We run the internal transport in steel fabrication halls and keep our vehicles in repair with our own fitters.
We need a battery-powered flat transfer cart that takes goods from the crane and carries them from bay to bay on rails.

1. Payload 10 t, spread evenly or on four feet of 100 x 100 mm, at least 1 m apart, anywhere on the deck. The load's centre of gravity may lie up to 1 m lengthwise and 100 mm sideways from the deck's middle.
2. A flat deck with grip, at least 3.6 x 1.8 m and no more than 650 mm above the rail heads. Nothing else may stand above it in use.
3. No more than 4.6 m long and 2.3 m wide, bumpers included.
4. Our track is straight, of 24 kg/m rail, with 1,300 mm between the rail heads and slopes up to 1%. Apart from the wheels, stay 40 mm above the rail heads.
5. Adjustable speed, reaching at least 20 m/min and never above 30. It stops within 1 m, and holds itself when power fails.
6. Four hours of driving on a charge, from our 48 V chargers.
7. Driving by pendant or radio, with an emergency stop on the cart, light and sound warning at both ends, and an automatic stop at the track's ends.
8. Our service crane lifts 3.2 t and must be able to lift the empty cart. The battery must be exchangeable on the track, and the electrics reachable without crawling under the cart. A single wheel's bearings must be renewable without scrapping the rest. A dead cart must be towable.
9. Bearings and seals in catalogue sizes. The halls are dry but full of grinding dust.
10. 100 carts a year. This is a middle-priced product: purchase price counts, but downtime and repairs cost us more. Processes and suppliers are open.

**Design reasoning**

**What the load does to the cart**

1. **Wheel load.** I estimate the empty cart at 2.7 t. With the load at its permitted limit, one wheel takes 98.1 kN x 2,300/2,600 x 775/1,350 = 49.8 kN, plus 6.6 kN of the cart's own weight: 56 kN. One foot presses 24.5 kN on the deck.

2. **Pull.** At 12.7 t, a rolling resistance of 0.015 asks 1.9 kN and a 1% slope 1.25 kN, together 3.1 kN.

**A deck that takes a foot anywhere**

3. **Plate on close ribs.** The deck is 7.94 mm S355 on ribs 115 x 6.35 mm at a pitch of 150. A 16 mm plate without close ribs would add 8 m² x 8 mm x 7.85 = 0.5 t, less 0.15 t of ribs, and use up most of the crane's margin. Our shop stocks no rolled checker plate, so an embossed 3.04 mm skin, plug welded on, gives the grip.

4. **Two box beams carry the length.** The main beams are S355 box, 101.6 x 171.45 x 6.35 mm. Even if all 10 t stood midway between the axles and 100 mm to one side, one beam would take 55 kN. That gives 55 x 2.6/4 = 36 kN m, or 250 MPa on its 143 cm³, against 355. S235 would not do. Side beams, end beams and cross members are S235 channel of the same height, so everything meets the deck in one plane.

**Two different wheelsets**

5. **Small driven wheels.** A 340 mm tread needs 0.17 N m per newton of pull; 460 mm would need 0.23 and a larger reducer. The idle wheels carry no drive torque. They are 460 mm, roll more easily, and rise between the frame's beams. The price is two wheel patterns.

6. **One motor for both driven wheels.** Two motors would need two brakes and two controllers kept in step. Instead one reducer sits on the left axle, and a cross shaft with two flex-rigid gear couplings drives the right wheel. With both wheels gripping, each coupling takes about half the torque, 424 N m rated and 1,060 peak, against its 1,400. If the left wheel slips, each may have to carry nearly the whole peak of 2,120, which is too much: larger couplings are needed before release.

7. **Each driven wheel is its own unit.** It has a short axle in two corner boxes with 22215 spherical roller bearings. The V seats rest on the boxes, so the load goes through the faces and the bolts only clamp. Four M20 bolts free a wheel's boxes from the frame. Shim packs under each foot square the wheel, because welded seats alone are not accurate enough.

8. **A bolted idle axle.** A one-piece axle would have to be scrapped whole for one worn seat. This one is three lengths of quenched and tempered C45, piloted and bolted. Each is turned with its flanges from bar, which keeps welds out of the rotating bending. The rail acts 117 mm outboard of the bearing: 56 kN x 0.117 m = 6.6 kN m, or ±92 MPa at the 90 mm seat. A tenth of the load as side force brings it to about ±110. A ground R6 fillet, bridged by a loose ring, should endure about ±135; this is an estimate.

**From 1,500 rpm to walking pace**

9. **Ratio.** Three spur stages, 25:98, 20:87 and 18:68, give 64.4:1. The wheels turn at 23.3 rpm, which is 24.9 m/min.

10. **Torque.** The 48 V, 2.2 kW motor gives 14 N m, so 14 x 64.4 x 0.94 = 848 N m at the axle and 5.0 kN at the rail, against 3.1 needed. Its 35 N m peak serves starts. The reducer hangs on the axle by a hollow hub, and a rubber-bushed lug takes the reaction, so it needs no alignment to the frame.

11. **Brake.** A spring-applied 32 N m brake on the motor gives 32 x 64.4/0.17 = 12 kN at the tread, far above the 1.25 kN of the slope. Its hand release has no latch and opens the stop loop, so a towed cart can't be driven or left unbraked. A rubber ring round the brake's gap keeps out the grinding dust that the fan would otherwise blow into it through the slotted cowl.

**Battery, electrics and lifting from above**

12. **Lead-acid cells.** Level driving takes 1.9 kN x 0.41 m/s = 0.8 kW, about 1.1 kW from the battery with losses and controls. Four hours use 4.4 of the 9.2 kWh in 24 cells of 192 Ah. Lithium would save weight that the cart can afford to carry, at a higher price.

13. **Hatches.** The tray stands under two deck hatches of about 58 kg each, and the crane lifts hatches and battery out. Flared stops guide the tray back.

14. **A drawer for the electrics.** The control box runs out 430 mm on latching slides, which brings its whole lid clear of the end beam. The cables hang in loops behind it and stay connected.

15. **One stop loop.** Stop button, brake-release switch, charge relay and the pendant's or radio's stop lie in series. Any break drops the contactor and the brake.

16. **Flush lifting bosses.** Lugs under the side beams would make a sling wrap the channel's edges, so those serve only the upturned frame and lashing. Four M20 bosses lie flush in the deck for hoist rings. If two legs carry everything at 45 degrees, each pulls 26.5/(2 x 0.707) = 18.7 kN. I design for 21, against a ring's 24.5.

**Making 100 a year**

- Beams: sawn stock channel and box; no special sections.
- Plates, ribs, straps and sheet boxes: laser cut, some folded.
- Skin: punched and embossed on the turret press.
- Wheels, bearing boxes, housings and reducer case: cast with draft and 3 mm of machining stock. Forging dies would not pay.
- Axles: turned, with bearing seats ground.
- Gears: 16MnCr5, hobbed, case hardened and ground.
- Bought: motor with brake, couplings, bearings, seals, cells, slides and switchgear.

**Assembly and service**

1. Weld the frame from the battery bay outward. The lifting bosses go in before the edge beams close off the torch.
2. Weld each wheel bracket's two milled seats on one mandrel, then add the brackets, deck plates and skin. Paint.
3. Mesh the three gear shafts outside the case and lower them in together, since the wheels overlap their neighbours' bearings.
4. Lift the left drive unit in from below, then the cross shaft, then the right unit. Bolt up the idle wheelset.
5. Fit the bench-tested control box, the battery, and last the hatches.

For wheel repairs the cart is lifted on to stands and the units come out downward.

**Check against the brief**

1. Payload: the main beams meet it by static calculation, 250 MPa against 355; fatigue at their welds has to be worked out from your daily number of loads. The idle axle meets it only against an estimated endurance, so it is to be tested. Deck plate to be tested: I estimate 254 MPa between ribs, 298 over a wheel and 306 at a hatch's edge, against 355.
2. Deck: met, 4.0 x 2.0 m and 582 mm above the rail heads over the grip pattern, with nothing above it.
3. Envelope: met, 4.16 m long and 2.0 m wide.
4. Track: gauge and clearance met; the lowest fixed part is the reducer, 50 mm above the rail heads. Starts up the slope with the load far toward the idle axle: to be tested.
5. Speed: met, 24.9 m/min. Stopping: a 2 s ramp gives 0.41 m, and the brake alone, down the slope on 3.7 kN of grip, about 0.45 m; to be tested. Holding: met, as that grip exceeds the slope's 1.25 kN.
6. Four hours: met by calculation, 4.4 of 9.2 kWh; a slope saves downhill what it adds uphill. Charging: open. The chargers need the cart's type of plug, with its pilot bridge; do they suit 192 Ah lead-acid cells and stay below the 50 A fuse? The hatch bars can trap hydrogen, so venting has to be worked out.
7. Controls: met with a bought pendant and radio transmitter, provided a steel vane is fitted at each end of the track for the limit switches, long enough to cover the stopping distance. Protection of people on the track: missed. There is no obstacle sensing; the operator watches the path, and the cart can crush someone he overlooks. Each end must get a safety laser scanner that opens the stop loop when the cart drives toward a person; its field has to be worked out from test stops on the brake alone, down the slope with the load far toward the idle axle, and a trial must show that grinding dust doesn't trip it. Its place beside the control drawer, and a circuit that heeds only the leading end, have to be worked out too. It adds to the price.
8. Lifting: an estimated 2.7 t against 3.2, to be weighed, and the lifting points to be proof loaded. Battery exchange and bearings: met. Electrics: met for control box and battery, but missed for the motor, which is reached only from below. A hatch over it would cut a cross member: may your fitters work on it with the cart on stands, as for the wheels? Towing: met by calculation; the brake releases by hand, and each end beam has an eye for a shackle with a 19 mm pin, since with bumpers alone the cart could only be pushed. If the brake closes while a loaded cart is towed up the slope, the eye takes 12 + 3.1 = 15 kN. That is 56 MPa on the 267 mm² beside its hole, and 79 MPa on the 190 mm² of the rib's heel behind it, against 355 and 235.
9. Catalogue bearings and seals: met. Dust: wheel bearings and reducer are sealed, and the brake has its dust ring under the slotted fan cowl; to be tested. The control box's lid has no gasket in the model yet, and must get one, as grinding dust conducts. The brake alone stops the cart without power, so the test must also show that it stays cool enough inside the ring.
10. Price: not costed; parts and labour have to be priced for 100 a year.

**Weak spots that stay open**

- A hard set-down at 1.3 times the load takes the plate past first yield over a wheel and at a hatch's edge, where 1.3 x 306 = 398 MPa. It must be made thicker or better supported there.
- With the load far toward the idle axle, the driven wheels carry only 25 kN. At a friction of 0.15 they pull 3.7 kN, which leaves 0.6 kN for starts up the slope: the controller's starting ramp must be set to at least 10 s.
- The battery needs a spreader beam.
- The frame's welds, lifting points and tow eyes rest on hand sums and need a proof load.

The model that follows doesn't yet have the scanners, the larger couplings, the battery's venting, the lid's gasket or the stronger deck plate. All of them hold up its release, the scanners first, because they protect people.

design.py (build123d, millimetres) builds the pieces and their assembly, and ends with product, the parts list, where each made piece names the folder of its shop programs. Its other words: bodies: what moves as one, the first standing still; joins: how the copies of a body hold; joints: a tree, each at 0 in the pose drawn; stops: copies that meet at the end of a range; couples: gears, screws, belts and cables; rolls: how it runs on the floor; cables: drawn only; order: each copy with the way it comes from, and how far; show: about six seconds of the product at work; along: threaded on before the wire is fixed; carries: the load of its use; yearly: how many are made in a year; spec: the ratings, loads, sizes and flows of such a product; drives: what moves each axis; tools: tool points with their payload. Part 1 of 5:

FILE: design.py
"""Battery rail transfer cart for 10 t: a welded flat deck on a driven and an idle wheelset. It travels along y; off its track it stands on its wheel flanges."""

import functools
import math

from build123d import *


SIDES = (-1, 1)
LEAD = 1  # lead-in chamfer of shafts, spigots and bores
DRAFT, POCKET_DRAFT, STOCK = 1.2, 2, 3  # castings: outside, inside, and machining stock
PITCHES = {3: 0.5, 4: 0.7, 5: 0.8, 6: 1, 8: 1.25, 10: 1.5, 12: 1.75, 16: 2, 20: 2.5}
CLEARANCE = {3: 3.4, 4: 4.5, 5: 5.5, 6: 6.6, 8: 9, 10: 11, 12: 13.5, 16: 17.5, 20: 22}
SPOT_FACE = 19.05  # a seat that an end mill plunges

# ---- Deck and frame
LENGTH, WIDTH, HEIGHT = 4000, 2000, 600
# Rolled checker plate isn't stocked: plain S355 plate carries the load, and an embossed skin that is plug welded to it gives the grip
DECK_T, SKIN_T = 7.94, 3.04
PLUG_WELD, PLUG_WELD_BEADS, ROOT_GAP = 8, 4, 4  # a plug weld at every fourth bead; the plates' seams lie open on the cross members, which back the weld
BEAD_PITCH, BEAD_L, BEAD_W, BEAD_H = 50, 27, 6, 1.5  # checker pattern, embossed and so coarser than a rolled one
PANEL_L, HATCH_ROW_L, HATCH_W, HATCH_GAP = 850, 725, 650, 2
HAND_HOLE, HAND_HOLES = (100, 25), [(-75, e * 225) for e in SIDES]  # between two bars; they also take the crane's hooks
EDGE_BREAK = 0.5  # round a hatch's rim and hand holes
BEAM_H, CHANNEL_LEG, CHANNEL_T = 171.45, 69.85, 7.94  # stock channel with parallel legs and square corners
SKIN_Z = HEIGHT - SKIN_T
BEAM_TOP = SKIN_Z - DECK_T
BEAM_BOTTOM, BEAM_Z = BEAM_TOP - BEAM_H, BEAM_TOP - BEAM_H / 2
SEAM_Y = (-1000, 500)  # each side beam is three lengths, butt welded
SIDE_BEAM_L = (LENGTH / 2 + SEAM_Y[0], SEAM_Y[1] - SEAM_Y[0], LENGTH / 2 - SEAM_Y[1])
BOX_BEAM_W, BOX_BEAM_T, BOX_BEAM_R, VENT = 101.6, 6.35, 12.7, 6
MAIN_BEAM_X, BEARER_X, STRINGER_X = 810, 560, 625  # the stringers leave 79 and more beside the battery for the crane's hooks
MAIN_BEAM_L = LENGTH - 2 * CHANNEL_LEG
CROSS_L = 2 * MAIN_BEAM_X - BOX_BEAM_W
AXLE_Y, WHEEL_BAY = 1300, 600
# A quarter of the load, on a foot of 100 x 100, may stand anywhere on the deck.
# The plate yields at 355 MPa; it bears 254 between two ribs, 298 over a wheel and 306 at a hatch's edge
RIB_T, RIB_H, RIB_HEEL, RIB_PITCH = 6.35, 115, 30, 150
END_RIB_X, RIB_X = ([(k - (count - 1) / 2) * RIB_PITCH for k in range(count)] for count in (10, 9))
WHEEL_RIB_X = sorted([*RIB_X[2:-2], *(s * 410 for s in SIDES)])  # between the bearers
HATCH_BAR_H, HATCH_BAR_T, HATCH_BAR_PLAY, HATCH_BAR_LEAD, HATCH_BAR_X = 70, 12.7, 2, 6, range(15, 500, 155)
LEDGE, LEDGE_L = 22.225, 1100  # square bars on the cross members carry the ends of the hatch bars
BUMPER_W, BUMPER_H, BUMPER_OUT, BUMPER_T, BUMPER_R, BUMPER_X = 100, 130, 80, 4.76, 5, 880
PLATE_T = 9.53
LUG_X, LUG_Y, LUG_L, LUG_H, LUG_R, LUG_HOLE, LUG_EYE = 960, 935, 330, 78, 35, 36, (80, 32)
# Tow eyes: how far out, how high, and the hole's distance from the end beam. Each stands in line with the heel of an end rib, beside the alarm and behind the bumpers' faces
TOW_EYE, TOW_HOLE, TOW_X, TOW_Z = (60, 50, 34), 22, RIB_PITCH / 2, BEAM_TOP - 28
RATING_PLATE, RATING_PLATE_AT = (115, 82, 0.91), (110, 525)  # its middle: from the corner, and above the floor
SIGN_PLATE, SIGN_PLATE_AT = (140, *RATING_PLATE[1:]), (130, RATING_PLATE_AT[1])  # warning signs at the other two corners

# ---- Battery: 24 cells in a tray. It stands left of the middle, on a shelf that hangs in two straps
CELL_PITCH, CELL_COUNT, CELL_H, CELL_GAP = (110, 159), (8, 3), 260, 1
POST_D, POST_H, POST_Y = 26, 20, 50
LINK_W, LINK_T, CABLE_LUG_L, CABLE_LUG_R = 30, 3.04, 45, 6
FUSE_AT, FUSE_W, FUSE_H, FUSE_STUD = 40, 22, 10.5, (8, 14)  # the main fuse, on a bar from the plus post
MAT_T, MAT_IN, MAT_HOLE, MAT_NOTCH = 3, 5, 30, (150, 55)  # covers the links
POLE_CAP_T, POLE_CAP_PLAY, POLE_CAP_BARB = 2.5, 0.5, 0.5  # caps over both end poles
BAY_Y, BATTERY_BAY = -LENGTH / 2 + 2 * PANEL_L + HATCH_ROW_L / 2, 670
STRAP_W, STRAP_R, STRAP_X, STRAP_TOP = 80, 12, 250, 480
TRAY_T, TRAY_R, TRAY_H, TRAY_END_H, TRAY_PLAY, TRAY_PASS = 4.76, 5, 270, 300, 4, 15
TRAY_EYE, TRAY_EYE_H, TRAY_EAR = 40, 335, (90, 375)  # one eye in the middle of each end, for a spreader beam: wholly above the mat, and 209 aside of the poles
STOP_L, STOP_H, STOP_FLARE, STOP_ANGLE, STOP_R, STOP_X = 120, 35, 40, 30, 8, 370  # the stops lean out by 20, and funnel the tray in
TRAY_L, TRAY_W = (n * pitch + 2 * CELL_GAP + 2 * TRAY_T for n, pitch in zip(CELL_COUNT, CELL_PITCH))
SHELF, STRAP_BACK = (920, 580, 4.76), BAY_Y + BATTERY_BAY / 2 - PLATE_T
TRAY_X, TRAY_Y, TRAY_Z = -100, BAY_Y + BATTERY_BAY / 2 - LEDGE - TRAY_PASS - TRAY_W / 2, 200
POST_TOP = TRAY_Z + TRAY_T + CELL_H + POST_H
LEAD_Z = POST_TOP + LINK_T + FUSE_H + CABLE_LUG_R
# The battery plug SB175, on the right stringer: a half, how far the halves lap, pitch of the poles, pitch and place of the screws
SB175, SB175_LAP, SB175_POLES, SB175_SCREWS, SB175_SCREWS_AT, SB175_Y, SB175_Z = (80, 54, 25), 26, 24, 28.6, 35, 140, 470

# ---- Cable ways
CABLE_X, CABLE_HOLE, PLUG_CABLE_X = 200, 25, (460, 505)  # through the cross members
THROAT_Y = LENGTH / 2 - 45  # along the end beams
BRIDGE, BRIDGE_Y = (640, 50), (AXLE_Y - 110, AXLE_Y + 190)  # two plates carry the cables over the drive axle
CABLE_Z = BEAM_TOP - RIB_H - BRIDGE[1] / 2
SENSOR_X, SENSOR_HOLE = 350, 18.5  # in the lower flange of each end beam: a limit switch on the right, and at the control end the aerial on the left
POWER, SIGNAL, WIRE, BEND = 10, 7, 4, 3.3  # 25 mm2 single core, sheathed multicore, panel wiring; bend radius in diameters
# Spring clips on the lower flange of each end beam hold the cables of that end and of the aerial
CLIP_X, AERIAL_CLIP_X = (55, 220, 420, 620), (-240, -130)
CLIP_W, CLIP_T, CLIP_REACH, CLIP_BITE, CLIP_EYE = 14, 0.8, 16, 0.2, (6, 8)  # the eye: in from the flange's toe, and above it
CLIP_Y, CLIP_Z = LENGTH / 2 - CHANNEL_LEG, BEAM_BOTTOM + CHANNEL_T

# Cross members: the y of the web's back, and the way in which the flanges point
CROSS_MEMBERS = [(-AXLE_Y - WHEEL_BAY / 2, -1), (-AXLE_Y + WHEEL_BAY / 2, 1), (BAY_Y - BATTERY_BAY / 2, -1),
                 (BAY_Y + BATTERY_BAY / 2, 1), (AXLE_Y - WHEEL_BAY / 2, -1), (AXLE_Y + WHEEL_BAY / 2, 1)]
CROSS_Y = [y for y, way in CROSS_MEMBERS]
END_BAY, LONG_BAY, SHORT_BAY = LENGTH / 2 - CROSS_Y[5], CROSS_Y[2] - CROSS_Y[1], CROSS_Y[4] - CROSS_Y[3]
DECK_SEAM_Y = CROSS_Y[4] - CHANNEL_LEG / 2

# ---- Lifting points: the crane takes the empty cart by four bosses that lie flush in the deck, on sling legs within 45 degrees of plumb
# Each takes a swivel hoist ring M20, 2.5 t (foot 46, bolt 30 long). The rings are loose tackle, and aren't drawn; in service a set screw shuts each thread
LIFT_BOSS, LIFT_BOSS_R, LIFT_BOSS_H, LIFT_THREAD, BLANKING_L = 50.8, 3, 100, (20, 40), 20  # rolled square bar; the thread and its depth
LIFT_X, LIFT_Y = MAIN_BEAM_X + (BOX_BEAM_W + LIFT_BOSS) / 2, CROSS_Y[5] + (CHANNEL_T - RIB_T - LIFT_BOSS) / 2  # in the corner between a main beam and its last outrigger
# A boss bears on the edge of the plate's window toward the cart's middle; its weld to the plate fills the skin's window, and is dressed flush
PLATE_WINDOW, SKIN_WINDOW = LIFT_BOSS + 3, 60

# ---- Wheels, for a track of 24 kg/m rail
GAUGE, SIDE_PLAY, FLANGE_H, FLANGE_T, FLANGE_TIP, FLANGE_R, THROAT_R, RIM_CHAMFER = 1300, 14, 20, 25, 18, 8, 10, 4
WHEEL_X = (GAUGE - SIDE_PLAY) / 2 - FLANGE_T  # back of the flanges
WEB_T, WEB_R, WEB_SLOPE = 30, 10, 4
DRIVE_WHEEL = dict(tread=340, width=82, rim=280, hub=140, hub_from=-8, bore=90)
IDLE_WHEEL = dict(tread=460, width=112, rim=404, hub=170, hub_from=4, bore=85)
WEB_HOLE, WEB_HOLE_R = 36, 140
DRIVE_Z, IDLE_Z = (wheel["tread"] / 2 + FLANGE_H for wheel in (DRIVE_WHEEL, IDLE_WHEEL))
WHEEL_PRESS, GEAR_PRESS, BEARING_PRESS = 0.09, 0.06, 0.02  # interferences
PINION_PRESS = 0.01  # H7/k6, the key drives: warmed to 120 C the bore grows 0.022, and slides on with no force through the motor's bearings
SLIP, SPIGOT_PLAY, END_FLOAT = 0.04, 0.1, 0.3  # clearances

# Keys to DIN 6885 A by shaft diameter: width, height, depth in the shaft, depth in the hub
KEYS = {19: (6, 6, 3.5, 2.8), 30: (8, 7, 4, 3.3), 40: (12, 8, 5, 3.3), 48: (14, 9, 5.5, 3.8), 50: (14, 9, 5.5, 3.8), 85: (22, 14, 9, 5.4), 90: (25, 14, 9, 5.4)}
# Bearings and lip seals: bore, outside, width
B_22215, B_22218, B_61914, B_NJ207, B_6205 = (75, 130, 31), (90, 160, 40), (70, 100, 16), (35, 72, 17), (25, 52, 15)
BOX_SEAL, IDLE_SEAL, HUB_SEAL, MOTOR_SEAL = (85, 110, 12), (110, 140, 12), (70, 90, 10), (25, 40, 7)
LOCK_NUT = (75, 98, 14)  # KMK15, M75 x 2, self-locking

# ---- Drive wheel brackets and their corner bearing boxes
BRACKET_X, BRACKET_W, BRACKET_Z, BRACKET_LAP, SOLE_LIP = 655, 300, 130, 20, 8
BRACKET_TOP = BEAM_BOTTOM - PLATE_T
SEAT_W, SEAT_T, SEAT_R, SEAT_OFFSET = 95, 12.7, 21, 100  # the V seat's faces lie SEAT_OFFSET from the axle, at 45 degrees
SHIM_T = 1.9  # packs under every bearing foot, made up from 0.1 to 1 mm leaves as the wheels are squared and levelled; each is drawn as one leaf
SEAT_FLAT, SHIM_END = 82, 72  # a seat is milled SHIM_T deep as far as SEAT_FLAT; a mandrel holds a bracket's two seats in line while they are welded in
SEAT_LEG = SEAT_OFFSET + (DRIVE_Z - BRACKET_Z) * math.sqrt(2)  # along a face, from the point nearest the axle
SEAT_IN = BRACKET_W / 2 - SEAT_W
SEAT_APEX = DRIVE_Z + (SEAT_OFFSET + SEAT_T) * math.sqrt(2)
SOLE_FROM = math.ceil((SEAT_OFFSET + SEAT_T + SEAT_LEG) / math.sqrt(2))
GUSSET_AT, GUSSET_L = 30, 220
CORNER_D, CORNER_L, CORNER_GAP, CORNER_SHOULDER, CORNER_BEVEL = 190, 55, 2, 20, 26  # the box ends behind the bearing: the lock nut stands out of it for the hook spanner
CORNER_FOOT, CORNER_FOOT_T, CORNER_BOLT = 175, 24, 140
CORNER_IN = SEAT_IN + CORNER_GAP  # from the bracket's middle to each box
COVER_T, COVER_PCD, COVER_COUNTERBORE, COVER_THREAD, SEAL_IN = 12, 162, (15, 9), 16, 1
NUT_ROOM = 15  # in the cupped covers
CUP_T = NUT_ROOM + COVER_T
BOLT_SEAT, NIPPLE_SINK, NIPPLE_THREAD, GREASE_WAY = 42, 3, 8, 4

# ---- Drive axles, measured from their outer ends
NUT_END, RELIEF_W, RELIEF_D, COLLAR_D, COLLAR_W = 3, 4, 72, 98, 10
AXLE_END_X = BRACKET_X + CORNER_IN + CORNER_SHOULDER + B_22215[2] + LOCK_NUT[2] + NUT_END
OUTER_BEARING_AT = NUT_END + LOCK_NUT[2]
INNER_BEARING_AT = AXLE_END_X - BRACKET_X + CORNER_IN + CORNER_SHOULDER
WHEEL_SEAT = (AXLE_END_X - WHEEL_X - DRIVE_WHEEL["width"], AXLE_END_X - WHEEL_X - DRIVE_WHEEL["hub_from"])
DRIVE_D = 50
REDUCER_X, REDUCER_W, HUB_PROUD = -335, 145, 5
SHOULDER_AT = AXLE_END_X + REDUCER_X - REDUCER_W
HUB_L, COUPLING_BORE, COUPLING_GAP = 84, 48, 6  # drum gear coupling GICLZ2: hubs, and the room between the shaft ends
COUPLING_D, COUPLING_SLEEVE, COUPLING_HUB, COUPLING_T, COUPLING_PCD = 144, 98, 72, 14, 122
# Each coupling has its geared half on a wheel's axle and its rigid half on the cross shaft, which so hangs in two hinges
COUPLING_REGISTER = (80, 90, 2.5)  # the ring that centres the sleeve on the rigid half: inside, outside, height
LONG_AXLE_L, SHORT_AXLE_L = SHOULDER_AT + REDUCER_W + HUB_PROUD + HUB_L, SHOULDER_AT + HUB_L
CROSS_SHAFT_X = LONG_AXLE_L + COUPLING_GAP - AXLE_END_X
CROSS_SHAFT_L, CROSS_SHAFT_D = 2 * AXLE_END_X - LONG_AXLE_L - SHORT_AXLE_L - 2 * COUPLING_GAP, 60.325
# Key seats: shaft diameter, length, middle
WHEEL_KEY = (DRIVE_WHEEL["bore"], 80, sum(WHEEL_SEAT) / 2)
HUB_KEY = (DRIVE_D, 140, SHOULDER_AT + (REDUCER_W + HUB_PROUD) / 2)  # two, opposite each other: 51 MPa on the flanks at rated torque, 128 at peak
COUPLING_KEY_L = 70
LONG_AXLE_KEYS = [WHEEL_KEY, HUB_KEY, (COUPLING_BORE, COUPLING_KEY_L, LONG_AXLE_L - HUB_L / 2)]
SHORT_AXLE_KEYS = [WHEEL_KEY, (COUPLING_BORE, COUPLING_KEY_L, SHORT_AXLE_L - HUB_L / 2)]
CROSS_SHAFT_KEYS = [(COUPLING_BORE, COUPLING_KEY_L, z) for z in (HUB_L / 2, CROSS_SHAFT_L - HUB_L / 2)]

# ---- Idle wheelset
# Three lengths of quenched and tempered bar, each turned in one piece with its flanges.
# The load in the middle gives 3.5 kN m of rotating bending: +-27 MPa in the body, +-50 in a flange, 7 kN on a bolt, and +-49 at a bearing's shoulder.
# The load over this axle gives +-89 at the shoulder, and +-107 with a tenth of it as side force; the ground fillet there endures about +-135
SHOULDER_R, SHOULDER_RING_L = 6, 12  # a ring bridges the fillet, and the bearing abuts on it
IDLE_AXLE_D, MIDDLE_D, JOINT_X = 110, 120, (-235, 355)
DISC_D, DISC_T, DISC_FILLET, DISC_PCD, DISC_BOLTS = 210, 20, 12, 175, 12
PILOT_D, PILOT = 100, 5  # centres each joint
HOUSING_X, HOUSING_D, HOUSING_L, HOUSING_SHOULDER = 495, 226, 105, 43
PAD = (114.3, 360, 38.1)
HOUSING_H = BEAM_BOTTOM - PAD[2] - SHIM_T - IDLE_Z
HOUSING_FOOT, HOUSING_FOOT_T, HOUSING_NECK, HOUSING_BOLTS = 326, 26, 200, (276, 50)
HOUSING_COVER_D, HOUSING_PCD = 222, 192
SEAL_PLATE = (120, 218, 4.76)  # keeps the inboard seal in: bore, outside, thick
END_PLATE_D, END_PLATE_T, END_BOLTS, END_THREAD, CLAMP_GAP = 185, 18, 50, 30, 2
STUB_END_X = WHEEL_X + IDLE_WHEEL["width"] - CLAMP_GAP
IDLE_BEARING_X = HOUSING_X + HOUSING_SHOULDER
SPACER_L = WHEEL_X + IDLE_WHEEL["hub_from"] - IDLE_BEARING_X - B_22218[2]
STUB_L = (STUB_END_X + JOINT_X[0], STUB_END_X - JOINT_X[1])  # long and short, to the joint face
STUB_KEY = (IDLE_WHEEL["bore"], 90, 53)

# ---- Reducer: z runs from the motor's face to the cover's, x toward the plain end
# Stages from the motor on: module, pinion's teeth, wheel's teeth
FIRST, SECOND, THIRD = (1.5, 25, 98), (2, 20, 87), (3, 18, 68)
BACKLASH = 0.05  # of the module, on each gear
RATIO = math.prod(wheel / pinion for module, pinion, wheel in (FIRST, SECOND, THIRD))
SLOW_X = THIRD[0] * (THIRD[1] + THIRD[2]) / 2
FAST_X = SLOW_X + SECOND[0] * (SECOND[1] + SECOND[2]) / 2
MOTOR_X = FAST_X + FIRST[0] * (FIRST[1] + FIRST[2]) / 2
CASE_REAR, CASE_FRONT, CASE_H, CASE_R, CASE_HEEL_R = -175, 445, 240, 70, 20
CASE_WALL, CASE_REAR_WALL, CASE_FLOOR, BOSS_H, BOSS_RIM, CASE_FILLET = 10, 20, 16, 28, 13, 6
SPLIT = REDUCER_W - BOSS_H
CASE_RIB_Y, CASE_RIB_R = (-75, -58, -41, -24, -7), 4
CASE_SCREWS = [(-155, 103), (-155, -103), *((x, y) for x in (80, 205, 330) for y in (-105, 105)), (430, -45), (430, 45)]
CASE_DOWELS, DOWEL, DOWEL_PROUD = [(-70, -105), (270, 105)], (10, 24), 10
DOWEL_SLOT = (DOWEL[0] + 2, DOWEL[0] + SLIP)  # the first dowel places the cover; the second only clocks it, in a slot that points at the first
DOWEL_SLOT_TURN = math.degrees(math.atan2(*(CASE_DOWELS[1][k] - CASE_DOWELS[0][k] for k in (1, 0))))
CASE_BOSS_R, CASE_THREAD, LID_T, LID_SEAT_Z = 15, 20, 14, SPLIT + 12
# Bores of case and cover: x, the bearing, and the diameter of the seal seat or the relief behind it
BEARING_SEATS = [(0, B_61914, HUB_SEAL[1]), (SLOW_X, B_NJ207, 60), (FAST_X, B_6205, 44)]
RELIEF_DEPTH = 2
PLUG_D, PLUG_L, PLUG_PITCH, PLUG_WAY = 16, 10, 1.5, 36
PLUGS = [(20, 42), (-92, 70)]  # oil level and drain in the rear wall: y, z
BREATHER = (150, 70)  # in the top wall: x, z
TORQUE_EYE, TORQUE_EYE_R, TORQUE_LUG_T, BUSH = (335, 160), 35, 30, (16, 40, 40)
TORQUE_PLATE_W, TORQUE_PLATE_TIP, SHIM = 64, 28, (17, 24, 1)  # shims take up the play between the plates
GUARD_R, GUARD_L, GUARD_T, GUARD_ARC = 80, 335, 2.28, 178  # two half shells round the coupling next to the reducer
GUARD_FLANGE, GUARD_PCD, GUARD_THREAD, GUARD_BORE = (214, 3.04), 195, 10, 70
# Faces of the teeth along z
MOTOR_PINION_Z, FAST_WHEEL_Z, FAST_PINION_Z, SLOW_WHEEL_Z, SLOW_PINION_Z, OUTPUT_GEAR_Z = (31, 57), (33, 55), (84, 116), (85, 115), (31, 83), (33, 81)
FAST_SEAT, FAST_SEAT_END, FAST_BODY, SLOW_SEAT, SLOW_COLLAR, HUB_SHOULDER = 30, 58, 34, 40, 42, 76
MOTOR_KEY = (19, 20, sum(MOTOR_PINION_Z) / 2)
MOTOR_END, MOTOR_END_THREAD, PINION_WASHER = MOTOR_PINION_Z[1] - 1, 16, (28, 3.04)  # a washer and screw hold the pinion on its shoulder
FAST_KEY, SLOW_KEY = (FAST_SEAT, 25, (BOSS_H + FAST_SEAT_END) / 2), (SLOW_SEAT, 28, (SLOW_PINION_Z[1] + SPLIT) / 2)

# ---- Brake motor, in the reducer's coordinates
MOTOR_RPM, MOTOR_NM, MOTOR_PEAK_NM, EFFICIENCY = 1500, 14, 35, 0.94
MOTOR_FLANGE, MOTOR_FLANGE_T, MOTOR_PILOT, MOTOR_PCD, MOTOR_THREAD = 220, 12, 100, 195, 16
MOTOR_D, MOTOR_L, MOTOR_WALL, FIN_D, COWL_D, COWL_END = 140, 250, 8, 164, 170, 370
STATOR_Z, ROTOR_D, MOTOR_SHAFT, BRAKE_SHAFT, BRAKE_D = (-195, -65), 74, 25, 20, 148
TERMINAL_BOX, TERMINAL_BOX_Z, MOTOR_GLAND, MOTOR_GLANDS = (45, 80, 130), -140, (20, 15), (50, 25, 0, -25, -50)
BRAKE_DISC, BRAKE_PLATE_T, BRAKE_GAP, BRAKE_L, BRAKE_PCD, BRAKE_HUB, FAN = (119, 10), 8, 0.3, 55, 132, 42, (150, 30)
LEVER_Z, LEVER_T, LEVER_L, LEVER_EYE = -290, 10, 190, 22  # the brake's hand release
DUST_RING = (2, 4, 30)  # round the brake: its wall, and how far it reaches over the motor's end and over the brake
RELEASE_SWITCH, RELEASE_PLUNGER = (16, 10, 28), (3, 2)

# ---- Control box in its cradle
SHEET_T, SHEET_R, BOX_LID_T = 2.28, 2.5, 1.52
BOX_W, BOX_H, BOX_D, BOX_Z, BOX_FRONT = 460, 200, 375, 200, LENGTH / 2 + 5
BOX_Y = BOX_FRONT - BOX_D / 2
BOX_LID_H = 24
BOX_LIP, LID_SCREW_X, LID_SCREW_OUT, CLINCH_HOLE = 24, (-150, 150), 15, 5.4  # the lid is screwed to a lip on the back
POST_SECTION, REAR_POST_LAP = (50.8, 38.1, 4.76), 100  # posts and rails
# The box runs on two locking slides, far enough out for its lid to come off
SLIDE_L, SLIDE_T, SLIDE_STAGE, SLIDE_PLAY = 400, 12.7, 215, 0.1
SLIDE_H, SLIDE_WEBS, SLIDE_PIN = (45, 36, 26), (5.5, 2), (4, 20, 6)  # heights of the three members; webs of two; stop pins: across, from the end, off the middle
# A pack of 0.1 to 1 mm leaves behind each slide takes up the welded cradle's +-3 and its paint: they are made up until the slides run parallel, with 0 to 1 of play in all
SLIDE_SHIM_T = 3.42  # 1.9 to 4.9 as fitted, with screws 2 longer over 4.2; drawn as one leaf
SLIDE_X = BOX_W / 2 + SLIDE_T
POST_X, CRADLE_Z = SLIDE_X + SLIDE_SHIM_T, BOX_Z - 3
RAIL_L, RAIL_Z = END_BAY - POST_SECTION[0], CRADLE_Z + POST_SECTION[0] / 2
RAIL_SCREWS, SLIDE_SCREWS = (40, 180, 320), (70, 215, 360)  # from the slide's inner end
PULL, PULL_Y = (150, 19.05, 3.175), 70  # an angle under the floor for the fingers
BASE_PLATE = (446, 362, 9.53)  # also the controller's heat sink
BASE_SCREWS = [(s * 150, e * 150) for s in SIDES for e in SIDES]
# Panel fittings: x, height above the box's bottom, hole
PANEL = {"isolator": (180, 83, 22.3), "gauge": (90, 83, 52.2), "stop": (15, 83, 22.3), "speed": (15, 134, 10.2), "key": (-60, 83, 22.3), "socket": (-135, 83, 20.2)}
KNOB_THREAD = (8, 26, 38)  # on the isolator's stem: diameter, from, to
ISOLATOR, ISOLATOR_SCREWS, ISOLATOR_STUDS, BLOCK_DEPTH, BLOCK_SCREWS = (56, 50, 80), 38, 28, 47, 28  # behind the panel
CHARGE_AT, CHARGE_BODY, CHARGE_SCREWS, CHARGE_FLANGE_T, CHARGE_DEPTH = (195, 22), (36, 16), 48, 3, 25
CHARGE_CUTOUT = tuple(side + 0.6 for side in CHARGE_BODY)
GLAND_X, GLAND_UP, GLAND_HOLE = (-CABLE_X, -160, -120, -80, -40, 0, CABLE_X, 110, 155, 55), 145, 20.2
BRIDGE_X, FRAME_GLAND_X = GLAND_X[:-3], GLAND_X[-3:]  # the cables of the two ends and the aerial come through glands in the rear cross member, all others over the bridges
ALARM_D, ALARM_L, ALARM_HOLE = 68, 64, 22.5
AERIAL_D, AERIAL_H, AERIAL_STUD = 48, 28, 20
SENSOR_D, SENSOR_L, SENSOR_OUT, SENSOR_NUT = 18, 45, 8, (24, 4)
# Units on the base plate: middle, size, pitches of their screws
CONTROLLER = ((-115, -65), (200, 130, 58), (184, 114))
CONTACTOR = ((35, -75), (50, 96, 78), (0, 82))
FUSE_BLOCK = ((100, -65), (56, 130, 26), (0, 114))
CONVERTER = ((175, -60), (70, 126, 32), (0, 112))
UNITS, UNIT_FOOT, STUD = (CONTROLLER, CONTACTOR, FUSE_BLOCK, CONVERTER), 5, (6, 14)
CONTROLLER_STUDS, CONTACTOR_STUDS, FUSE_STUDS = [(x, -35) for x in (-85, -45, -5, 35, 75)], [(0, -16), (0, 16)], [(x, y) for x in (-14, 14) for y in (-30, 30)]
RECEIVER, RECEIVER_AT, RECEIVER_SCREWS, RECEIVER_THREAD = (90, 90, 22), (-30, 98), (75, 75), 8  # on the left end of the box, where its screw heads show
BOARD_AT, BOARD, BOARD_HOLES, BOARD_HOLE, STANDOFF_L = (-125, 68), (150, 76, 1.6), (140, 66), 3.2, 10
# Shrouded headers on the relay board, no two alike: the middle of each
HEADERS = {"controller": (-46, -30), "contactor": (-17, -30), "brake": (1, -30), "rear end": (24, -30), "front end": (50, -30),
           "radio": (-48, 30), "pendant": (-16, 30), "charge": (10, 30), "stop": (30, 30), "supply": (52, 30)}
# The JST VH headers among them by their pins; each stands on a peg: its hole, and its place from the first pin. The others are JST XH
VH_PINS, VH_PITCH, VH_PEG, VH_PEG_AT = {"supply": 2, "stop": 3, "brake": 4, "pendant": 5, "radio": 6, "controller": 7}, 3.96, 1.45, (-1.5, 3.4)

# ---- Screws by thread: hexagons (across flats, head, nut), socket and pan heads (across, high), washers (bore, outside, thick)
HEXAGONS = {4: (7, 2.8, 3.2), 8: (13, 5.3, 6.8), 10: (16, 6.4, 8.4), 12: (18, 7.5, 10.8), 16: (24, 10, 14.8), 20: (30, 12.5, 18)}
CAP_HEADS, PAN_HEADS = {5: (8.5, 5), 6: (10, 6), 8: (13, 8), 10: (16, 10)}, {3: (5.6, 2.4), 4: (8, 3.1), 5: (9.5, 3.7)}
WASHERS, NYLON_COLLARS = {16: (17, 30, 3), 20: (21, 37, 3)}, {10: 3, 16: 4.8}


# ---- Sketches and cutters that several pieces share

ON_BASE = (Align.CENTER, Align.CENTER, Align.MIN)
HANGING = (Align.CENTER, Align.CENTER, Align.MAX)
SIDEWAYS = Plane(origin=(0, 0, 0), x_dir=(0, 0, 1), z_dir=(1, 0, 0))  # looks along +x, with its x along a shaft


def facing(at, z, x=None):
    """The place of a piece whose z axis points along z."""
    return Location(Plane(origin=at, z_dir=z, x_dir=x))


def grid(pitches, middle=(0, 0)):
    """The corners of a rectangle of holes; a pitch of 0 gives one row."""
    return sorted({(middle[0] + s * pitches[0] / 2, middle[1] + e * pitches[1] / 2) for s in SIDES for e in SIDES})


def ring(diameter, count, start=0, middle=(0, 0)):
    turns = [math.radians(start + 360 * k / count) for k in range(count)]
    return [(middle[0] + diameter / 2 * math.cos(t), middle[1] + diameter / 2 * math.sin(t)) for t in turns]


def level_face(part, z):
    return min(part.faces().filter_by(Axis.Z), key=lambda face: abs(face.center().Z - z))


def outline(corners, plane=Plane.XY):
    """A sketch through corners (u, v) or (u, v, fillet radius)."""
    with BuildSketch(plane) as sketch:
        with BuildLine():
            Polyline(*[corner[:2] for corner in corners], close=True)
        make_face()
        for u, v, radius in (corner for corner in corners if len(corner) > 2):
            fillet(sketch.vertices().sort_by_distance((u, v, 0))[0], radius)
    return sketch.sketch


def contour(start, steps, inside=False):
    """Corners (radius, z) of a turned outside or bore. steps: (diameter, z at which it ends). Each edge that leads is chamfered."""
    way, corners = -1 if inside else 1, []
    for k, (diameter, end) in enumerate(steps):
        drops = [way * (diameter - steps[n][0]) / 2 if 0 <= n < len(steps) else math.inf for n in (k - 1, k + 1)]
        first, last = (min(LEAD, drop / 4, (end - start) / 4) if drop > 1.9 else 0 for drop in drops)
        r = diameter / 2
        corners += [(r - way * first, start), (r, start + first)] if first else [(r, start)]
        corners += [(r, end - last), (r - way * last, end)] if last else [(r, end)]
        start = end
    return corners


def half_section(outside, bore=None):
    """What is revolved about z: between an outside and a bore, or the axis."""
    return outline([*outside, *reversed(bore or [(0, outside[0][1]), (0, outside[-1][1])])], Plane.XZ)


@functools.cache
def tapped_hole(d, depth):
    """A blind thread below z = 0, with the rest of its core hole and the drill's point."""
    core, bottom = round(d - PITCHES[d] + 0.01, 1) / 2, -depth - 2 * PITCHES[d]
    with BuildPart() as hole:
        revolve(half_section([(0, bottom - core * math.tan(math.radians(20))), (core, bottom), (core, -depth), (d / 2, -depth), (d / 2, 0)], [(0, 0)]), Axis.Z)
    return hole.part


def key_seat(d, length, middle):
    """The closed keyway of a shaft, on its +x side."""
    width, height, sunk, raised = KEYS[d]
    with BuildPart() as seat:
        with BuildSketch(SIDEWAYS.offset(d / 2 - sunk)):
            with Locations((middle, 0)):
                SlotOverall(length, width)
        extrude(amount=height)
    return seat.part


def keyway(d):
    """The keyway through a hub, on its +x side."""
    width, height, sunk, raised = KEYS[d]
    with BuildSketch() as way:
        Rectangle(d / 2 + raised, width, align=(Align.MIN, Align.CENTER))
    return way.sketch


def channel(back, leg, wall):
    """A channel's section across y: the back stands on x = 0 and the legs point to +x."""
    half = back / 2
    return outline([(0, -half), (leg, -half), (leg, wall - half), (wall, wall - half), (wall, half - wall), (leg, half - wall), (leg, half), (0, half)], Plane.XZ)


def folded_u(width, height, t, r):
    """The section across x of a sheet that is folded up at both ends; its underside lies on z = 0."""
    half = width / 2
    return outline([(-half, height), (-half, 0, r + t), (half, 0, r + t), (half, height), (half - t, height), (half - t, t, r), (t - half, t, r), (t - half, height)], Plane.YZ)


def u_end(width, height, t, r):
    """The plate that fills the end of such a U."""
    half = width / 2 - t
    return outline([(-half, height), (-half, t, r), (half, t, r), (half, height)])


def involute_teeth(module, teeth, z):
    """The outline of a spur gear with 20 degree flanks, at the height z; its first tooth stands on +x."""
    pitch_r = module * teeth / 2
    base_r, root_r, tip_r = pitch_r * math.cos(math.radians(20)), pitch_r - 1.25 * module, pitch_r + module
    roll = lambda r: math.tan(math.acos(base_r / r)) - math.acos(base_r / r)
    half = lambda r: (math.pi / 2 - BACKLASH) / teeth + roll(pitch_r) - roll(max(r, base_r))
    at = lambda r, turn: Vector(r * math.cos(turn), r * math.sin(turn), z)
    radii = [root_r + (tip_r - root_r) * k / 6 for k in range(7)]
    edges = []
    for k in range(teeth):
        middle, step = 2 * math.pi * k / teeth, 2 * math.pi / teeth
        rising, falling = [at(r, middle - half(r)) for r in radii], [at(r, middle + half(r)) for r in reversed(radii)]
        edges += [Edge.make_spline(rising), Edge.make_three_point_arc(rising[-1], at(tip_r, middle), falling[0]), Edge.make_spline(falling),
                  Edge.make_three_point_arc(falling[-1], at(root_r, middle + step / 2), at(root_r, middle + step - half(root_r)))]
    return Face(Wire(edges))


def tip(module, teeth):
    return module * (teeth + 2)


def root(module, teeth):
    return module * (teeth - 2.5)


# ---- Frame

def edge_beam(length, mitres):
    with BuildPart() as beam:
        extrude(channel(BEAM_H, CHANNEL_LEG, CHANNEL_T), length, dir=(0, 1, 0))
        if mitres[0]:
            split(bisect_by=Plane(origin=(0, 0, 0), z_dir=(-1, 1, 0)))
        if mitres[1]:
            split(bisect_by=Plane(origin=(0, length, 0), z_dir=(-1, -1, 0)))
    return beam.part


def make_short_side_beam():
    return edge_beam(SIDE_BEAM_L[0], (True, False))


def make_middle_side_beam():
    return edge_beam(SIDE_BEAM_L[1], (False, False))


def make_long_side_beam():
    return edge_beam(SIDE_BEAM_L[2], (False, True))


SENSOR_HOLES = [facing((LENGTH / 2 - THROAT_Y, WIDTH / 2 + s * SENSOR_X, -BEAM_H / 2), (0, 0, -1)) for s in SIDES]
CABLE_HOLES = [facing((0, CROSS_L / 2 - x, CABLE_Z - BEAM_Z), (-1, 0, 0)) for x in (-CABLE_X, CABLE_X, *PLUG_CABLE_X)]
FRAME_GLAND_HOLES = [facing((0, CROSS_L / 2 - x, CABLE_Z - BEAM_Z), (-1, 0, 0)) for x in FRAME_GLAND_X]
STRINGER_HOLES = [facing((0, y, z), (-1, 0, 0)) for y, z in grid((0, SB175_SCREWS), (SB175_Y + SB175_SCREWS_AT - CROSS_Y[2], SB175_Z - BEAM_Z))]


def make_end_beam():
    with BuildPart() as beam:
        add(edge_beam(WIDTH, (True, True)))
        with Locations(facing((0, WIDTH / 2, 0), (-1, 0, 0))):
            Hole(ALARM_HOLE / 2)
        with Locations(*SENSOR_HOLES):
            Hole(SENSOR_HOLE / 2, 2 * CHANNEL_T)
    return beam.part


def make_cross_member():
    with BuildPart() as beam:
        add(edge_beam(CROSS_L, (False, False)))
        with Locations(*CABLE_HOLES):
            Hole(CABLE_HOLE / 2)
    return beam.part


def make_rear_cross_member():
    with BuildPart() as beam:
        add(edge_beam(CROSS_L, (False, False)))
        with Locations(*FRAME_GLAND_HOLES):
            Hole(20 / 2, CHANNEL_T)  # M20 x 1.5
    return beam.part


def make_stringer():
    with BuildPart() as beam:
        add(edge_beam(BATTERY_BAY, (False, False)))
        with Locations(*STRINGER_HOLES):
            Hole(6 / 2, CHANNEL_T)  # M6
    return beam.part


def box_beam(length):
    with BuildPart() as beam:
        with BuildSketch(Plane.XZ):
            RectangleRounded(BOX_BEAM_W, BEAM_H, BOX_BEAM_R)
            RectangleRounded(BOX_BEAM_W - 2 * BOX_BEAM_T, BEAM_H - 2 * BOX_BEAM_T, BOX_BEAM_R - BOX_BEAM_T, mode=Mode.SUBTRACT)
        extrude(amount=length / 2, both=True)
    return beam.part


def make_main_beam():
    return box_beam(MAIN_BEAM_L)


def make_bearer():
    with BuildPart() as beam:
        add(box_beam(WHEEL_BAY))
        with Locations(facing((BOX_BEAM_W / 2, 0, 0), (1, 0, 0))):
            Hole(VENT / 2, 2 * BOX_BEAM_T)  # lets the air out as the ends are welded shut
    return beam.part


def coped_rib(bay):
    """A rib between two channels that face each other: notched under their flanges, and sniped below."""
    web, toe = bay / 2 - CHANNEL_T, bay / 2 - CHANNEL_LEG
    half = [(toe, 0), (toe, -CHANNEL_T), (web, -CHANNEL_T), (web, -CHANNEL_T - RIB_HEEL), (web - RIB_H + CHANNEL_T + RIB_HEEL, -RIB_H)]
    with BuildPart() as rib:
        extrude(outline(half + [(-u, v) for u, v in reversed(half)]), RIB_T, dir=(0, 0, 1))
    return rib.part


def make_end_rib():
    return coped_rib(END_BAY)


def make_long_rib():
    return coped_rib(LONG_BAY)


def make_short_rib():
    return coped_rib(SHORT_BAY)


def make_wheel_bay_rib():
    with BuildPart() as rib:
        Box(WHEEL_BAY, RIB_H, RIB_T, align=(Align.CENTER, Align.MAX, Align.MIN))
    return rib.part


def make_outrigger():
    gap = WIDTH / 2 - CHANNEL_LEG - MAIN_BEAM_X - BOX_BEAM_W / 2
    half = [(0, BEAM_H / 2), (gap, BEAM_H / 2), (gap, BEAM_H / 2 - CHANNEL_T), (gap + CHANNEL_LEG - CHANNEL_T, BEAM_H / 2 - CHANNEL_T)]
    with BuildPart() as plate:
        extrude(outline(half + [(u, -v) for u, v in reversed(half)]), RIB_T, dir=(0, 0, 1))
    return plate.part


def make_beam_stiffener():
    """Carries a wall of the main beam on into the end beam's throat."""
    with BuildPart() as plate:
        Box(CHANNEL_LEG - CHANNEL_T, BEAM_H - 2 * CHANNEL_T, CHANNEL_T, align=(Align.MIN, Align.CENTER, Align.MIN))
        with Locations((THROAT_Y - MAIN_BEAM_L / 2, 0)):
            Hole(CABLE_HOLE / 2)
    return plate.part


def make_cable_bridge():
    with BuildPart() as plate:
        Box(*BRIDGE, CHANNEL_T, align=ON_BASE)
        with Locations(*[(x, 0) for x in BRIDGE_X]):
            Hole(CABLE_HOLE / 2)
    return plate.part


def make_bumper():
    with BuildPart() as bumper:
        extrude(folded_u(BUMPER_W, BUMPER_OUT, BUMPER_T, BUMPER_R), BUMPER_H / 2, both=True)
    return bumper.part


def make_bumper_cap():
    with BuildPart() as cap:
        extrude(u_end(BUMPER_W, BUMPER_OUT, BUMPER_T, BUMPER_R), BUMPER_T, dir=(0, 0, 1))
    return cap.part


def make_lifting_lug():
    """Lifts the frame while it lies upside down in the shop, and lashes the cart down for transport. The upright cart hangs on its lifting bosses, never on these."""
    with BuildPart() as lug:
        extrude(outline([(0, 0), (0, -LUG_H, LUG_R), (LUG_EYE[0] + LUG_HOLE / 2, -LUG_H, LUG_R), (LUG_L, -PLATE_T / 2), (LUG_L, 0)]), PLATE_T, dir=(0, 0, 1))
        with Locations((LUG_EYE[0], -LUG_EYE[1])):
            Hole(LUG_HOLE / 2)  # for a shackle that pulls away from the side beam
    return lug.part


def make_tow_eye():
    """Takes a shackle with a 19 mm pin. x points out from the end beam."""
    out, high, middle = TOW_EYE
    with BuildPart() as plate:
        extrude(outline([(0, -high / 2), (out, -high / 2, 20), (out, high / 2, 20), (0, high / 2)]), PLATE_T, dir=(0, 0, 1))
        with Locations((middle, 0)):
            Hole(TOW_HOLE / 2)
    return plate.part


def make_lifting_boss():
    """The hoist ring's seat lies on z = 0."""
    d, depth = LIFT_THREAD
    with BuildPart() as boss:
        Box(LIFT_BOSS, LIFT_BOSS, LIFT_BOSS_H, align=HANGING)
        fillet(boss.edges().filter_by(Axis.Z), LIFT_BOSS_R)
        Hole((d - PITCHES[d]) / 2)  # the core hole runs through, and drains the thread
        CounterSinkHole(d / 2, d / 2 + LEAD, depth, counter_sink_angle=90)  # M20
    return boss.part


def flat_plate(length, width, t, r=0):
    with BuildPart() as plate:
        Box(length, width, t, align=ON_BASE)
        if r:
            fillet(plate.edges().filter_by(Axis.Z), r)
    return plate.part


def make_rating_plate():
    return flat_plate(*RATING_PLATE, r=3)


def make_sign_plate():
    return flat_plate(*SIGN_PLATE, r=6)


# ---- Deck

DECK_PANEL, MIDDLE_PANEL, SIDE_PANEL = (WIDTH / 2, PANEL_L), (WIDTH / 2, HATCH_ROW_L), (WIDTH / 2 - HATCH_W, HATCH_ROW_L)
HATCH = (HATCH_W - 2 * HATCH_GAP, HATCH_ROW_L - 2 * HATCH_GAP)
CORNER_WINDOWS = [(LIFT_X - WIDTH / 4, 0)]  # for the lifting boss, from the middle of a corner panel
# The plates that span the cart's width: from y, to y
END_SPAN, LONG_SPAN, SHORT_SPAN = (DECK_SEAM_Y + ROOT_GAP, LENGTH / 2), (-DECK_SEAM_Y, BAY_Y - HATCH_ROW_L / 2), (BAY_Y + HATCH_ROW_L / 2, DECK_SEAM_Y)


def deck_plate(start, end):
    return flat_plate(WIDTH, end - start, DECK_T)


def make_end_deck_plate():
    with BuildPart() as plate:
        add(deck_plate(*END_SPAN))
        with BuildSketch():
            with Locations(*[(s * LIFT_X, LIFT_Y + (PLATE_WINDOW - LIFT_BOSS) / 2 - sum(END_SPAN) / 2) for s in SIDES]):
                RectangleRounded(PLATE_WINDOW, PLATE_WINDOW, LIFT_BOSS_R)
        extrude(amount=DECK_T, mode=Mode.SUBTRACT)
    return plate.part


def make_long_deck_plate():
    return deck_plate(*LONG_SPAN)


def make_short_deck_plate():
    return deck_plate(*SHORT_SPAN)


def make_side_deck_plate():
    return flat_plate(SIDE_PANEL[0], HATCH_ROW_L - 2 * ROOT_GAP, DECK_T)

def hatch_plan():
    with BuildSketch() as plan:
        Rectangle(*HATCH)
        with Locations(*HAND_HOLES):
            SlotOverall(*HAND_HOLE, mode=Mode.SUBTRACT)
    return plan.face()


def make_hatch_plate():
    with BuildPart() as plate:
        extrude(hatch_plan(), DECK_T)
    return plate.part


def bead_counts(size):
    return [int((side + 2 * HATCH_GAP) // BEAD_PITCH) for side in size]


def clear_of(hand_holes, x, y):
    return not any(abs(x - u) < HAND_HOLE[0] and abs(y - v) < BEAD_PITCH for u, v in hand_holes)


def plug_welds(size, hand_holes=()):
    """x and y of the holes, between the beads, through which the skin is welded down."""
    lines = []
    for count in bead_counts(size):
        gaps = math.ceil((count - 2) / PLUG_WELD_BEADS)
        lines.append([(1 + round(k * (count - 2) / gaps) - count / 2) * BEAD_PITCH for k in range(gaps + 1)])
    return [(x, y) for x in lines[0] for y in lines[1] if clear_of(hand_holes, x, y)]


def beads(size, hand_holes=(), windows=()):
    """x, y and angle of each bead of the checker pattern; they lie across each other in turn."""
    columns, rows = bead_counts(size)
    pattern = [((i - (columns - 1) / 2) * BEAD_PITCH, (j - (rows - 1) / 2) * BEAD_PITCH, 45 if (i + j) % 2 else -45) for i in range(columns) for j in range(rows)]
    return [(x, y, angle) for x, y, angle in pattern if clear_of(hand_holes, x, y) and all(max(abs(x - u), abs(y - v)) > SKIN_WINDOW for u, v in windows)]


def checker_plate(size, hand_holes=(), windows=()):
    with BuildPart() as bead:
        with BuildSketch():
            Rectangle(BEAD_L + 2 * BEAD_H, BEAD_W + 2 * BEAD_H)
        extrude(amount=BEAD_H, taper=45)
    with BuildPart() as plate:
        with BuildSketch():
            Rectangle(*size)
            for middle in hand_holes:
                with Locations(middle):
                    SlotOverall(*HAND_HOLE, mode=Mode.SUBTRACT)
            for middle in windows:
                with Locations(middle):
                    RectangleRounded(SKIN_WINDOW, SKIN_WINDOW, LIFT_BOSS_R, mode=Mode.SUBTRACT)
            with Locations(*plug_welds(size, hand_holes)):
                Circle(PLUG_WELD / 2, mode=Mode.SUBTRACT)
        extrude(amount=SKIN_T)
        for z, mode in ((0, Mode.SUBTRACT), (SKIN_T, Mode.ADD)):  # the hollows below, the beads above
            with Locations(*[Location((x, y, z), (0, 0, angle)) for x, y, angle in beads(size, hand_holes, windows)]):
                add(bead.part, mode=mode)
    return plate.part


def make_deck_panel():
    return checker_plate(DECK_PANEL)


def make_corner_panel():
    return checker_plate(DECK_PANEL, windows=CORNER_WINDOWS)


def make_middle_panel():
    return checker_plate(MIDDLE_PANEL)


def make_side_panel():
    return checker_plate(SIDE_PANEL)


def make_hatch():
    with BuildPart() as skin:
        add(checker_plate(HATCH, HAND_HOLES))
        rim_and_hand_holes = level_face(skin, SKIN_T).wires().sort_by(SortBy.LENGTH)[-1 - len(HAND_HOLES):]
        chamfer(rim_and_hand_holes.edges(), EDGE_BREAK)
    return skin.part


def make_hatch_bar():
    with BuildPart() as bar:
        Box(BATTERY_BAY - 2 * HATCH_BAR_PLAY, HATCH_BAR_H, HATCH_BAR_T, align=(Align.CENTER, Align.MAX, Align.MIN))
        chamfer(bar.edges().filter_by(Axis.Z).group_by(Axis.Y)[0], HATCH_BAR_LEAD)  # leads the hatch in
    return bar.part


def make_hatch_ledge():
    with BuildPart() as ledge:
        Box(LEDGE_L, LEDGE, LEDGE)
    return ledge.part


# ---- Drive wheel brackets

def make_bracket_top():
    with BuildPart() as plate:
        Box(BRACKET_W, WHEEL_BAY + 2 * BRACKET_LAP, PLATE_T, align=ON_BASE)
    return plate.part


def make_bracket_end():
    with BuildPart() as plate:
        Box(BRACKET_W, BRACKET_TOP - BRACKET_Z - PLATE_T, PLATE_T, align=(Align.CENTER, Align.MAX, Align.MIN))
    return plate.part


def make_bracket_sole():
    with BuildPart() as plate:
        Box(WHEEL_BAY / 2 + SOLE_LIP - SOLE_FROM, BRACKET_W, PLATE_T, align=(Align.MIN, Align.CENTER, Align.MIN))
    return plate.part


def make_bracket_web():
    half, low = WHEEL_BAY / 2 - PLATE_T, BRACKET_Z + PLATE_T
    corners = [(-half, BRACKET_TOP), (-half, low), (low - SEAT_APEX, low), (0, SEAT_APEX, SEAT_R + SEAT_T), (SEAT_APEX - low, low), (half, low), (half, BRACKET_TOP)]
    with BuildPart() as web:
        extrude(outline(corners), PLATE_T, dir=(0, 0, 1))
    return web.part


def make_bracket_gusset():
    with BuildPart() as plate:
        Box(GUSSET_L, SEAT_W - PLATE_T, PLATE_T, align=(Align.MIN, Align.MIN, Align.MIN))
    return plate.part


def make_v_seat():
    """Drawn about the axle, like the box that it carries."""
    inner, outer = SEAT_OFFSET, SEAT_OFFSET + SEAT_T
    with BuildPart() as seat:
        extrude(outline([(inner, -SEAT_LEG), (outer, -SEAT_LEG), (outer, outer, SEAT_R + SEAT_T), (-SEAT_LEG, outer), (-SEAT_LEG, inner), (inner, inner, SEAT_R)]), SEAT_W, dir=(0, 0, 1))
        with Locations((inner + SHIM_T, SEAT_FLAT), (SEAT_FLAT, inner + SHIM_T)):  # the milled faces
            Box(2 * SEAT_LEG, 2 * SEAT_LEG, SEAT_W, align=(Align.MAX, Align.MAX, Align.MIN), mode=Mode.SUBTRACT)
        with Locations(*corner_bolts(outer, CORNER_GAP + CORNER_L / 2)):
            Hole(CLEARANCE[20] / 2, 2 * SEAT_T)
    return seat.part


def make_box_shim():
    """Its bolt's hole is the origin."""
    with BuildPart() as shim:
        with Locations((CORNER_BOLT - CORNER_FOOT, 0)):
            Box(CORNER_FOOT + SHIM_END, CORNER_L, SHIM_T, align=(Align.MIN, Align.CENTER, Align.MIN))
        Hole(CLEARANCE[20] / 2)
    return shim.part


def make_housing_shim():
    with BuildPart() as shim:
        Box(HOUSING_L, HOUSING_FOOT, SHIM_T, align=ON_BASE)
        with Locations(*grid(HOUSING_BOLTS[::-1])):
            Hole(CLEARANCE[20] / 2)
    return shim.part


def make_torque_plate():
    """Hangs from a cross member; the eye is its origin."""
    top, half = BEAM_BOTTOM - DRIVE_Z - TORQUE_EYE[1], TORQUE_PLATE_W / 2
    with BuildPart() as plate:
        extrude(outline([(-half, top), (-half, -TORQUE_PLATE_TIP, 25), (half, -TORQUE_PLATE_TIP, 25), (half, top)]), PLATE_T, dir=(0, 0, 1))
        Hole(CLEARANCE[16] / 2)
    return plate.part


def make_housing_pad():
    with BuildPart() as pad:
        Box(*PAD, align=HANGING)
        with Locations(*grid(HOUSING_BOLTS[::-1])):
            Hole(20 / 2)  # M20
    return pad.part


# ---- Wheels

def rim_contour(wheel, stock=0):
    """Flange and tread, from the back of the flange to the outer face; stock lies on what runs on the rail."""
    r, width = wheel["tread"] / 2, wheel["width"]
    return [(r + FLANGE_H, 0, FLANGE_R), (r + FLANGE_H, FLANGE_TIP, FLANGE_R), (r + stock, FLANGE_T, THROAT_R), (r + stock, width - RIM_CHAMFER - stock), (r - RIM_CHAMFER, width)]


def dish(wheel, way, stock=0):
    """The cast hollow on the outer (1) or inner (-1) side of the web, from the rim to the hub."""
    web = (wheel["width"] + way * WEB_T) / 2
    ends = (wheel["width"],) * 2 if way > 0 else (0, wheel["hub_from"])
    (rim_z, rim_lean), (hub_z, hub_lean) = ((z + way * stock, WEB_SLOPE * stock / abs(z - web)) for z in ends)
    rim, hub = wheel["rim"] / 2, wheel["hub"] / 2
    return [(rim + rim_lean, rim_z), (rim - WEB_SLOPE, web, WEB_R), (hub + WEB_SLOPE, web, WEB_R), (hub - hub_lean, hub_z)]


def wheel_bore(wheel):
    return contour(wheel["hub_from"], [(wheel["bore"], wheel["width"])], inside=True)


def rail_wheel(wheel):
    with BuildPart() as part:
        revolve(outline([*rim_contour(wheel), *dish(wheel, 1), *reversed(wheel_bore(wheel)), *reversed(dish(wheel, -1))], Plane.XZ), Axis.Z)
        extrude(keyway(wheel["bore"]), 2 * wheel["width"], both=True, mode=Mode.SUBTRACT)
    return part.part


def make_drive_wheel():
    return rail_wheel(DRIVE_WHEEL)


def make_idle_wheel():
    with BuildPart() as wheel:
        add(rail_wheel(IDLE_WHEEL))
        with Locations(*ring(2 * WEB_HOLE_R, 2)):
            Hole(WEB_HOLE / 2)  # for the puller
    return wheel.part


# ---- Drive axles and their boxes

def drive_axle_steps(length):
    thread, seat, land = LOCK_NUT[0], B_22215[0] + BEARING_PRESS, BOX_SEAL[0]
    inner_nut = INNER_BEARING_AT + B_22215[2]
    reducer_seat = [(DRIVE_D - SLIP, length - HUB_L - LEAD)] if length > SHORT_AXLE_L else []
    return [(thread, OUTER_BEARING_AT - RELIEF_W / 2), (RELIEF_D, OUTER_BEARING_AT + RELIEF_W / 2), (seat, OUTER_BEARING_AT + B_22215[2]), (land, WHEEL_SEAT[0]),
            (DRIVE_WHEEL["bore"] + WHEEL_PRESS, WHEEL_SEAT[1]), (COLLAR_D, WHEEL_SEAT[1] + COLLAR_W), (land, INNER_BEARING_AT),
            (seat, inner_nut - RELIEF_W / 2), (RELIEF_D, inner_nut + RELIEF_W / 2), (thread, inner_nut + OUTER_BEARING_AT), (HUB_SEAL[0], SHOULDER_AT),
            *reducer_seat, (COUPLING_BORE + GEAR_PRESS, length)]


CROSS_SHAFT_STEPS = [(COUPLING_BORE + GEAR_PRESS, HUB_L), (CROSS_SHAFT_D, CROSS_SHAFT_L - HUB_L), (COUPLING_BORE + GEAR_PRESS, CROSS_SHAFT_L)]


def keyed_shaft(steps, keys, start=0):
    with BuildPart() as shaft:
        revolve(half_section(contour(start, steps)), Axis.Z)
        for key in keys:
            add(key_seat(*key), mode=Mode.SUBTRACT)
    return shaft.part


def make_long_axle():
    with BuildPart() as axle:
        add(keyed_shaft(drive_axle_steps(LONG_AXLE_L), LONG_AXLE_KEYS))
        add(key_seat(*HUB_KEY), rotation=(0, 0, 180), mode=Mode.SUBTRACT)
    return axle.part


def make_short_axle():
    return keyed_shaft(drive_axle_steps(SHORT_AXLE_L), SHORT_AXLE_KEYS)


def make_cross_shaft():
    return keyed_shaft(CROSS_SHAFT_STEPS, CROSS_SHAFT_KEYS)


def corner_bolts(out, z, way=1):
    """The two foot bolts of a corner box, at the distance out from the axle."""
    return [facing((out, -CORNER_BOLT, z), (way, 0, 0)), facing((-CORNER_BOLT, out, z), (0, way, 0))]


def drafted(sketch, parting, depth, taper=DRAFT):
    """A casting's body that narrows from its parting down."""
    with BuildPart() as body:
        extrude(Pos(0, 0, parting) * sketch, depth, dir=(0, 0, -1), taper=taper)
    return body.part


def corner_box_casting():
    face, back = SEAT_OFFSET + STOCK + 2, SEAT_OFFSET - CORNER_FOOT_T - STOCK
    foot = [(face, face - CORNER_BEVEL - 2 * STOCK, 6), (face, -CORNER_FOOT, 6), (back, -CORNER_FOOT, 6), (back, 0)]
    with BuildSketch() as plan:
        Circle(CORNER_D / 2)
        add(outline([*foot, *((c[1], c[0], *c[2:]) for c in reversed(foot))]))
        fillet([v for v in plan.vertices() if abs(max(v.X, v.Y) - back) < 0.01 and -CORNER_D / 2 < min(v.X, v.Y) < 0], 12)
    return drafted(plan.sketch, CORNER_L + STOCK, CORNER_L + 2 * STOCK)


CORNER_BORE = contour(0, [(BOX_SEAL[1], CORNER_SHOULDER), (B_22215[1], CORNER_L)], inside=True)
CORNER_NIPPLE = facing((NIPPLE_SINK - CORNER_D / 2, 0, CORNER_SHOULDER + B_22215[2] / 2), (-1, 0, 0))


def grease_port():
    """Spot face, M10 x 1 thread and the way on to the groove in the bearing's outer ring."""
    with BuildPart() as port:
        Cylinder(SPOT_FACE / 2, 2 * NIPPLE_SINK, align=ON_BASE)
        Cylinder(10 / 2, NIPPLE_THREAD, align=HANGING)
        Cylinder(9 / 2, NIPPLE_THREAD + 2, align=HANGING)
        Cylinder(GREASE_WAY / 2, 40, align=HANGING)
    return port.part


def make_corner_box():
    with BuildPart() as box:
        add(corner_box_casting())
        with Locations((SEAT_OFFSET, SEAT_OFFSET)):  # machined faces and feet
            Box(2 * CORNER_D, 2 * CORNER_D, CORNER_L, align=(Align.MAX, Align.MAX, Align.MIN), mode=Mode.INTERSECT)
        revolve(half_section(CORNER_BORE), Axis.Z, mode=Mode.SUBTRACT)
        with Locations(*corner_bolts(SEAT_OFFSET - CORNER_FOOT_T, CORNER_L / 2, -1)):
            Cylinder(BOLT_SEAT / 2, 2 * STOCK, align=ON_BASE, mode=Mode.SUBTRACT)
            Hole(CLEARANCE[20] / 2, CORNER_FOOT_T + 1)
        with Locations(*[(x, y, CORNER_L) for x, y in ring(COVER_PCD, 4, 45)]):
            add(tapped_hole(8, COVER_THREAD), mode=Mode.SUBTRACT)
        with Locations(CORNER_NIPPLE):
            add(grease_port(), mode=Mode.SUBTRACT)
    return box.part


CORNER_SPIGOT = CORNER_SHOULDER + B_22215[2] + END_FLOAT - CORNER_L
SPIGOT_BORE = 114  # clears the lock nut and the rollers
CORNER_COVER_STEPS = [(B_22215[1] - SPIGOT_PLAY, 0), (CORNER_D, CUP_T)]
BLIND_COVER_BORE = [*contour(CORNER_SPIGOT, [(SPIGOT_BORE, NUT_ROOM)], inside=True)[:2], (SPIGOT_BORE / 2, NUT_ROOM)]
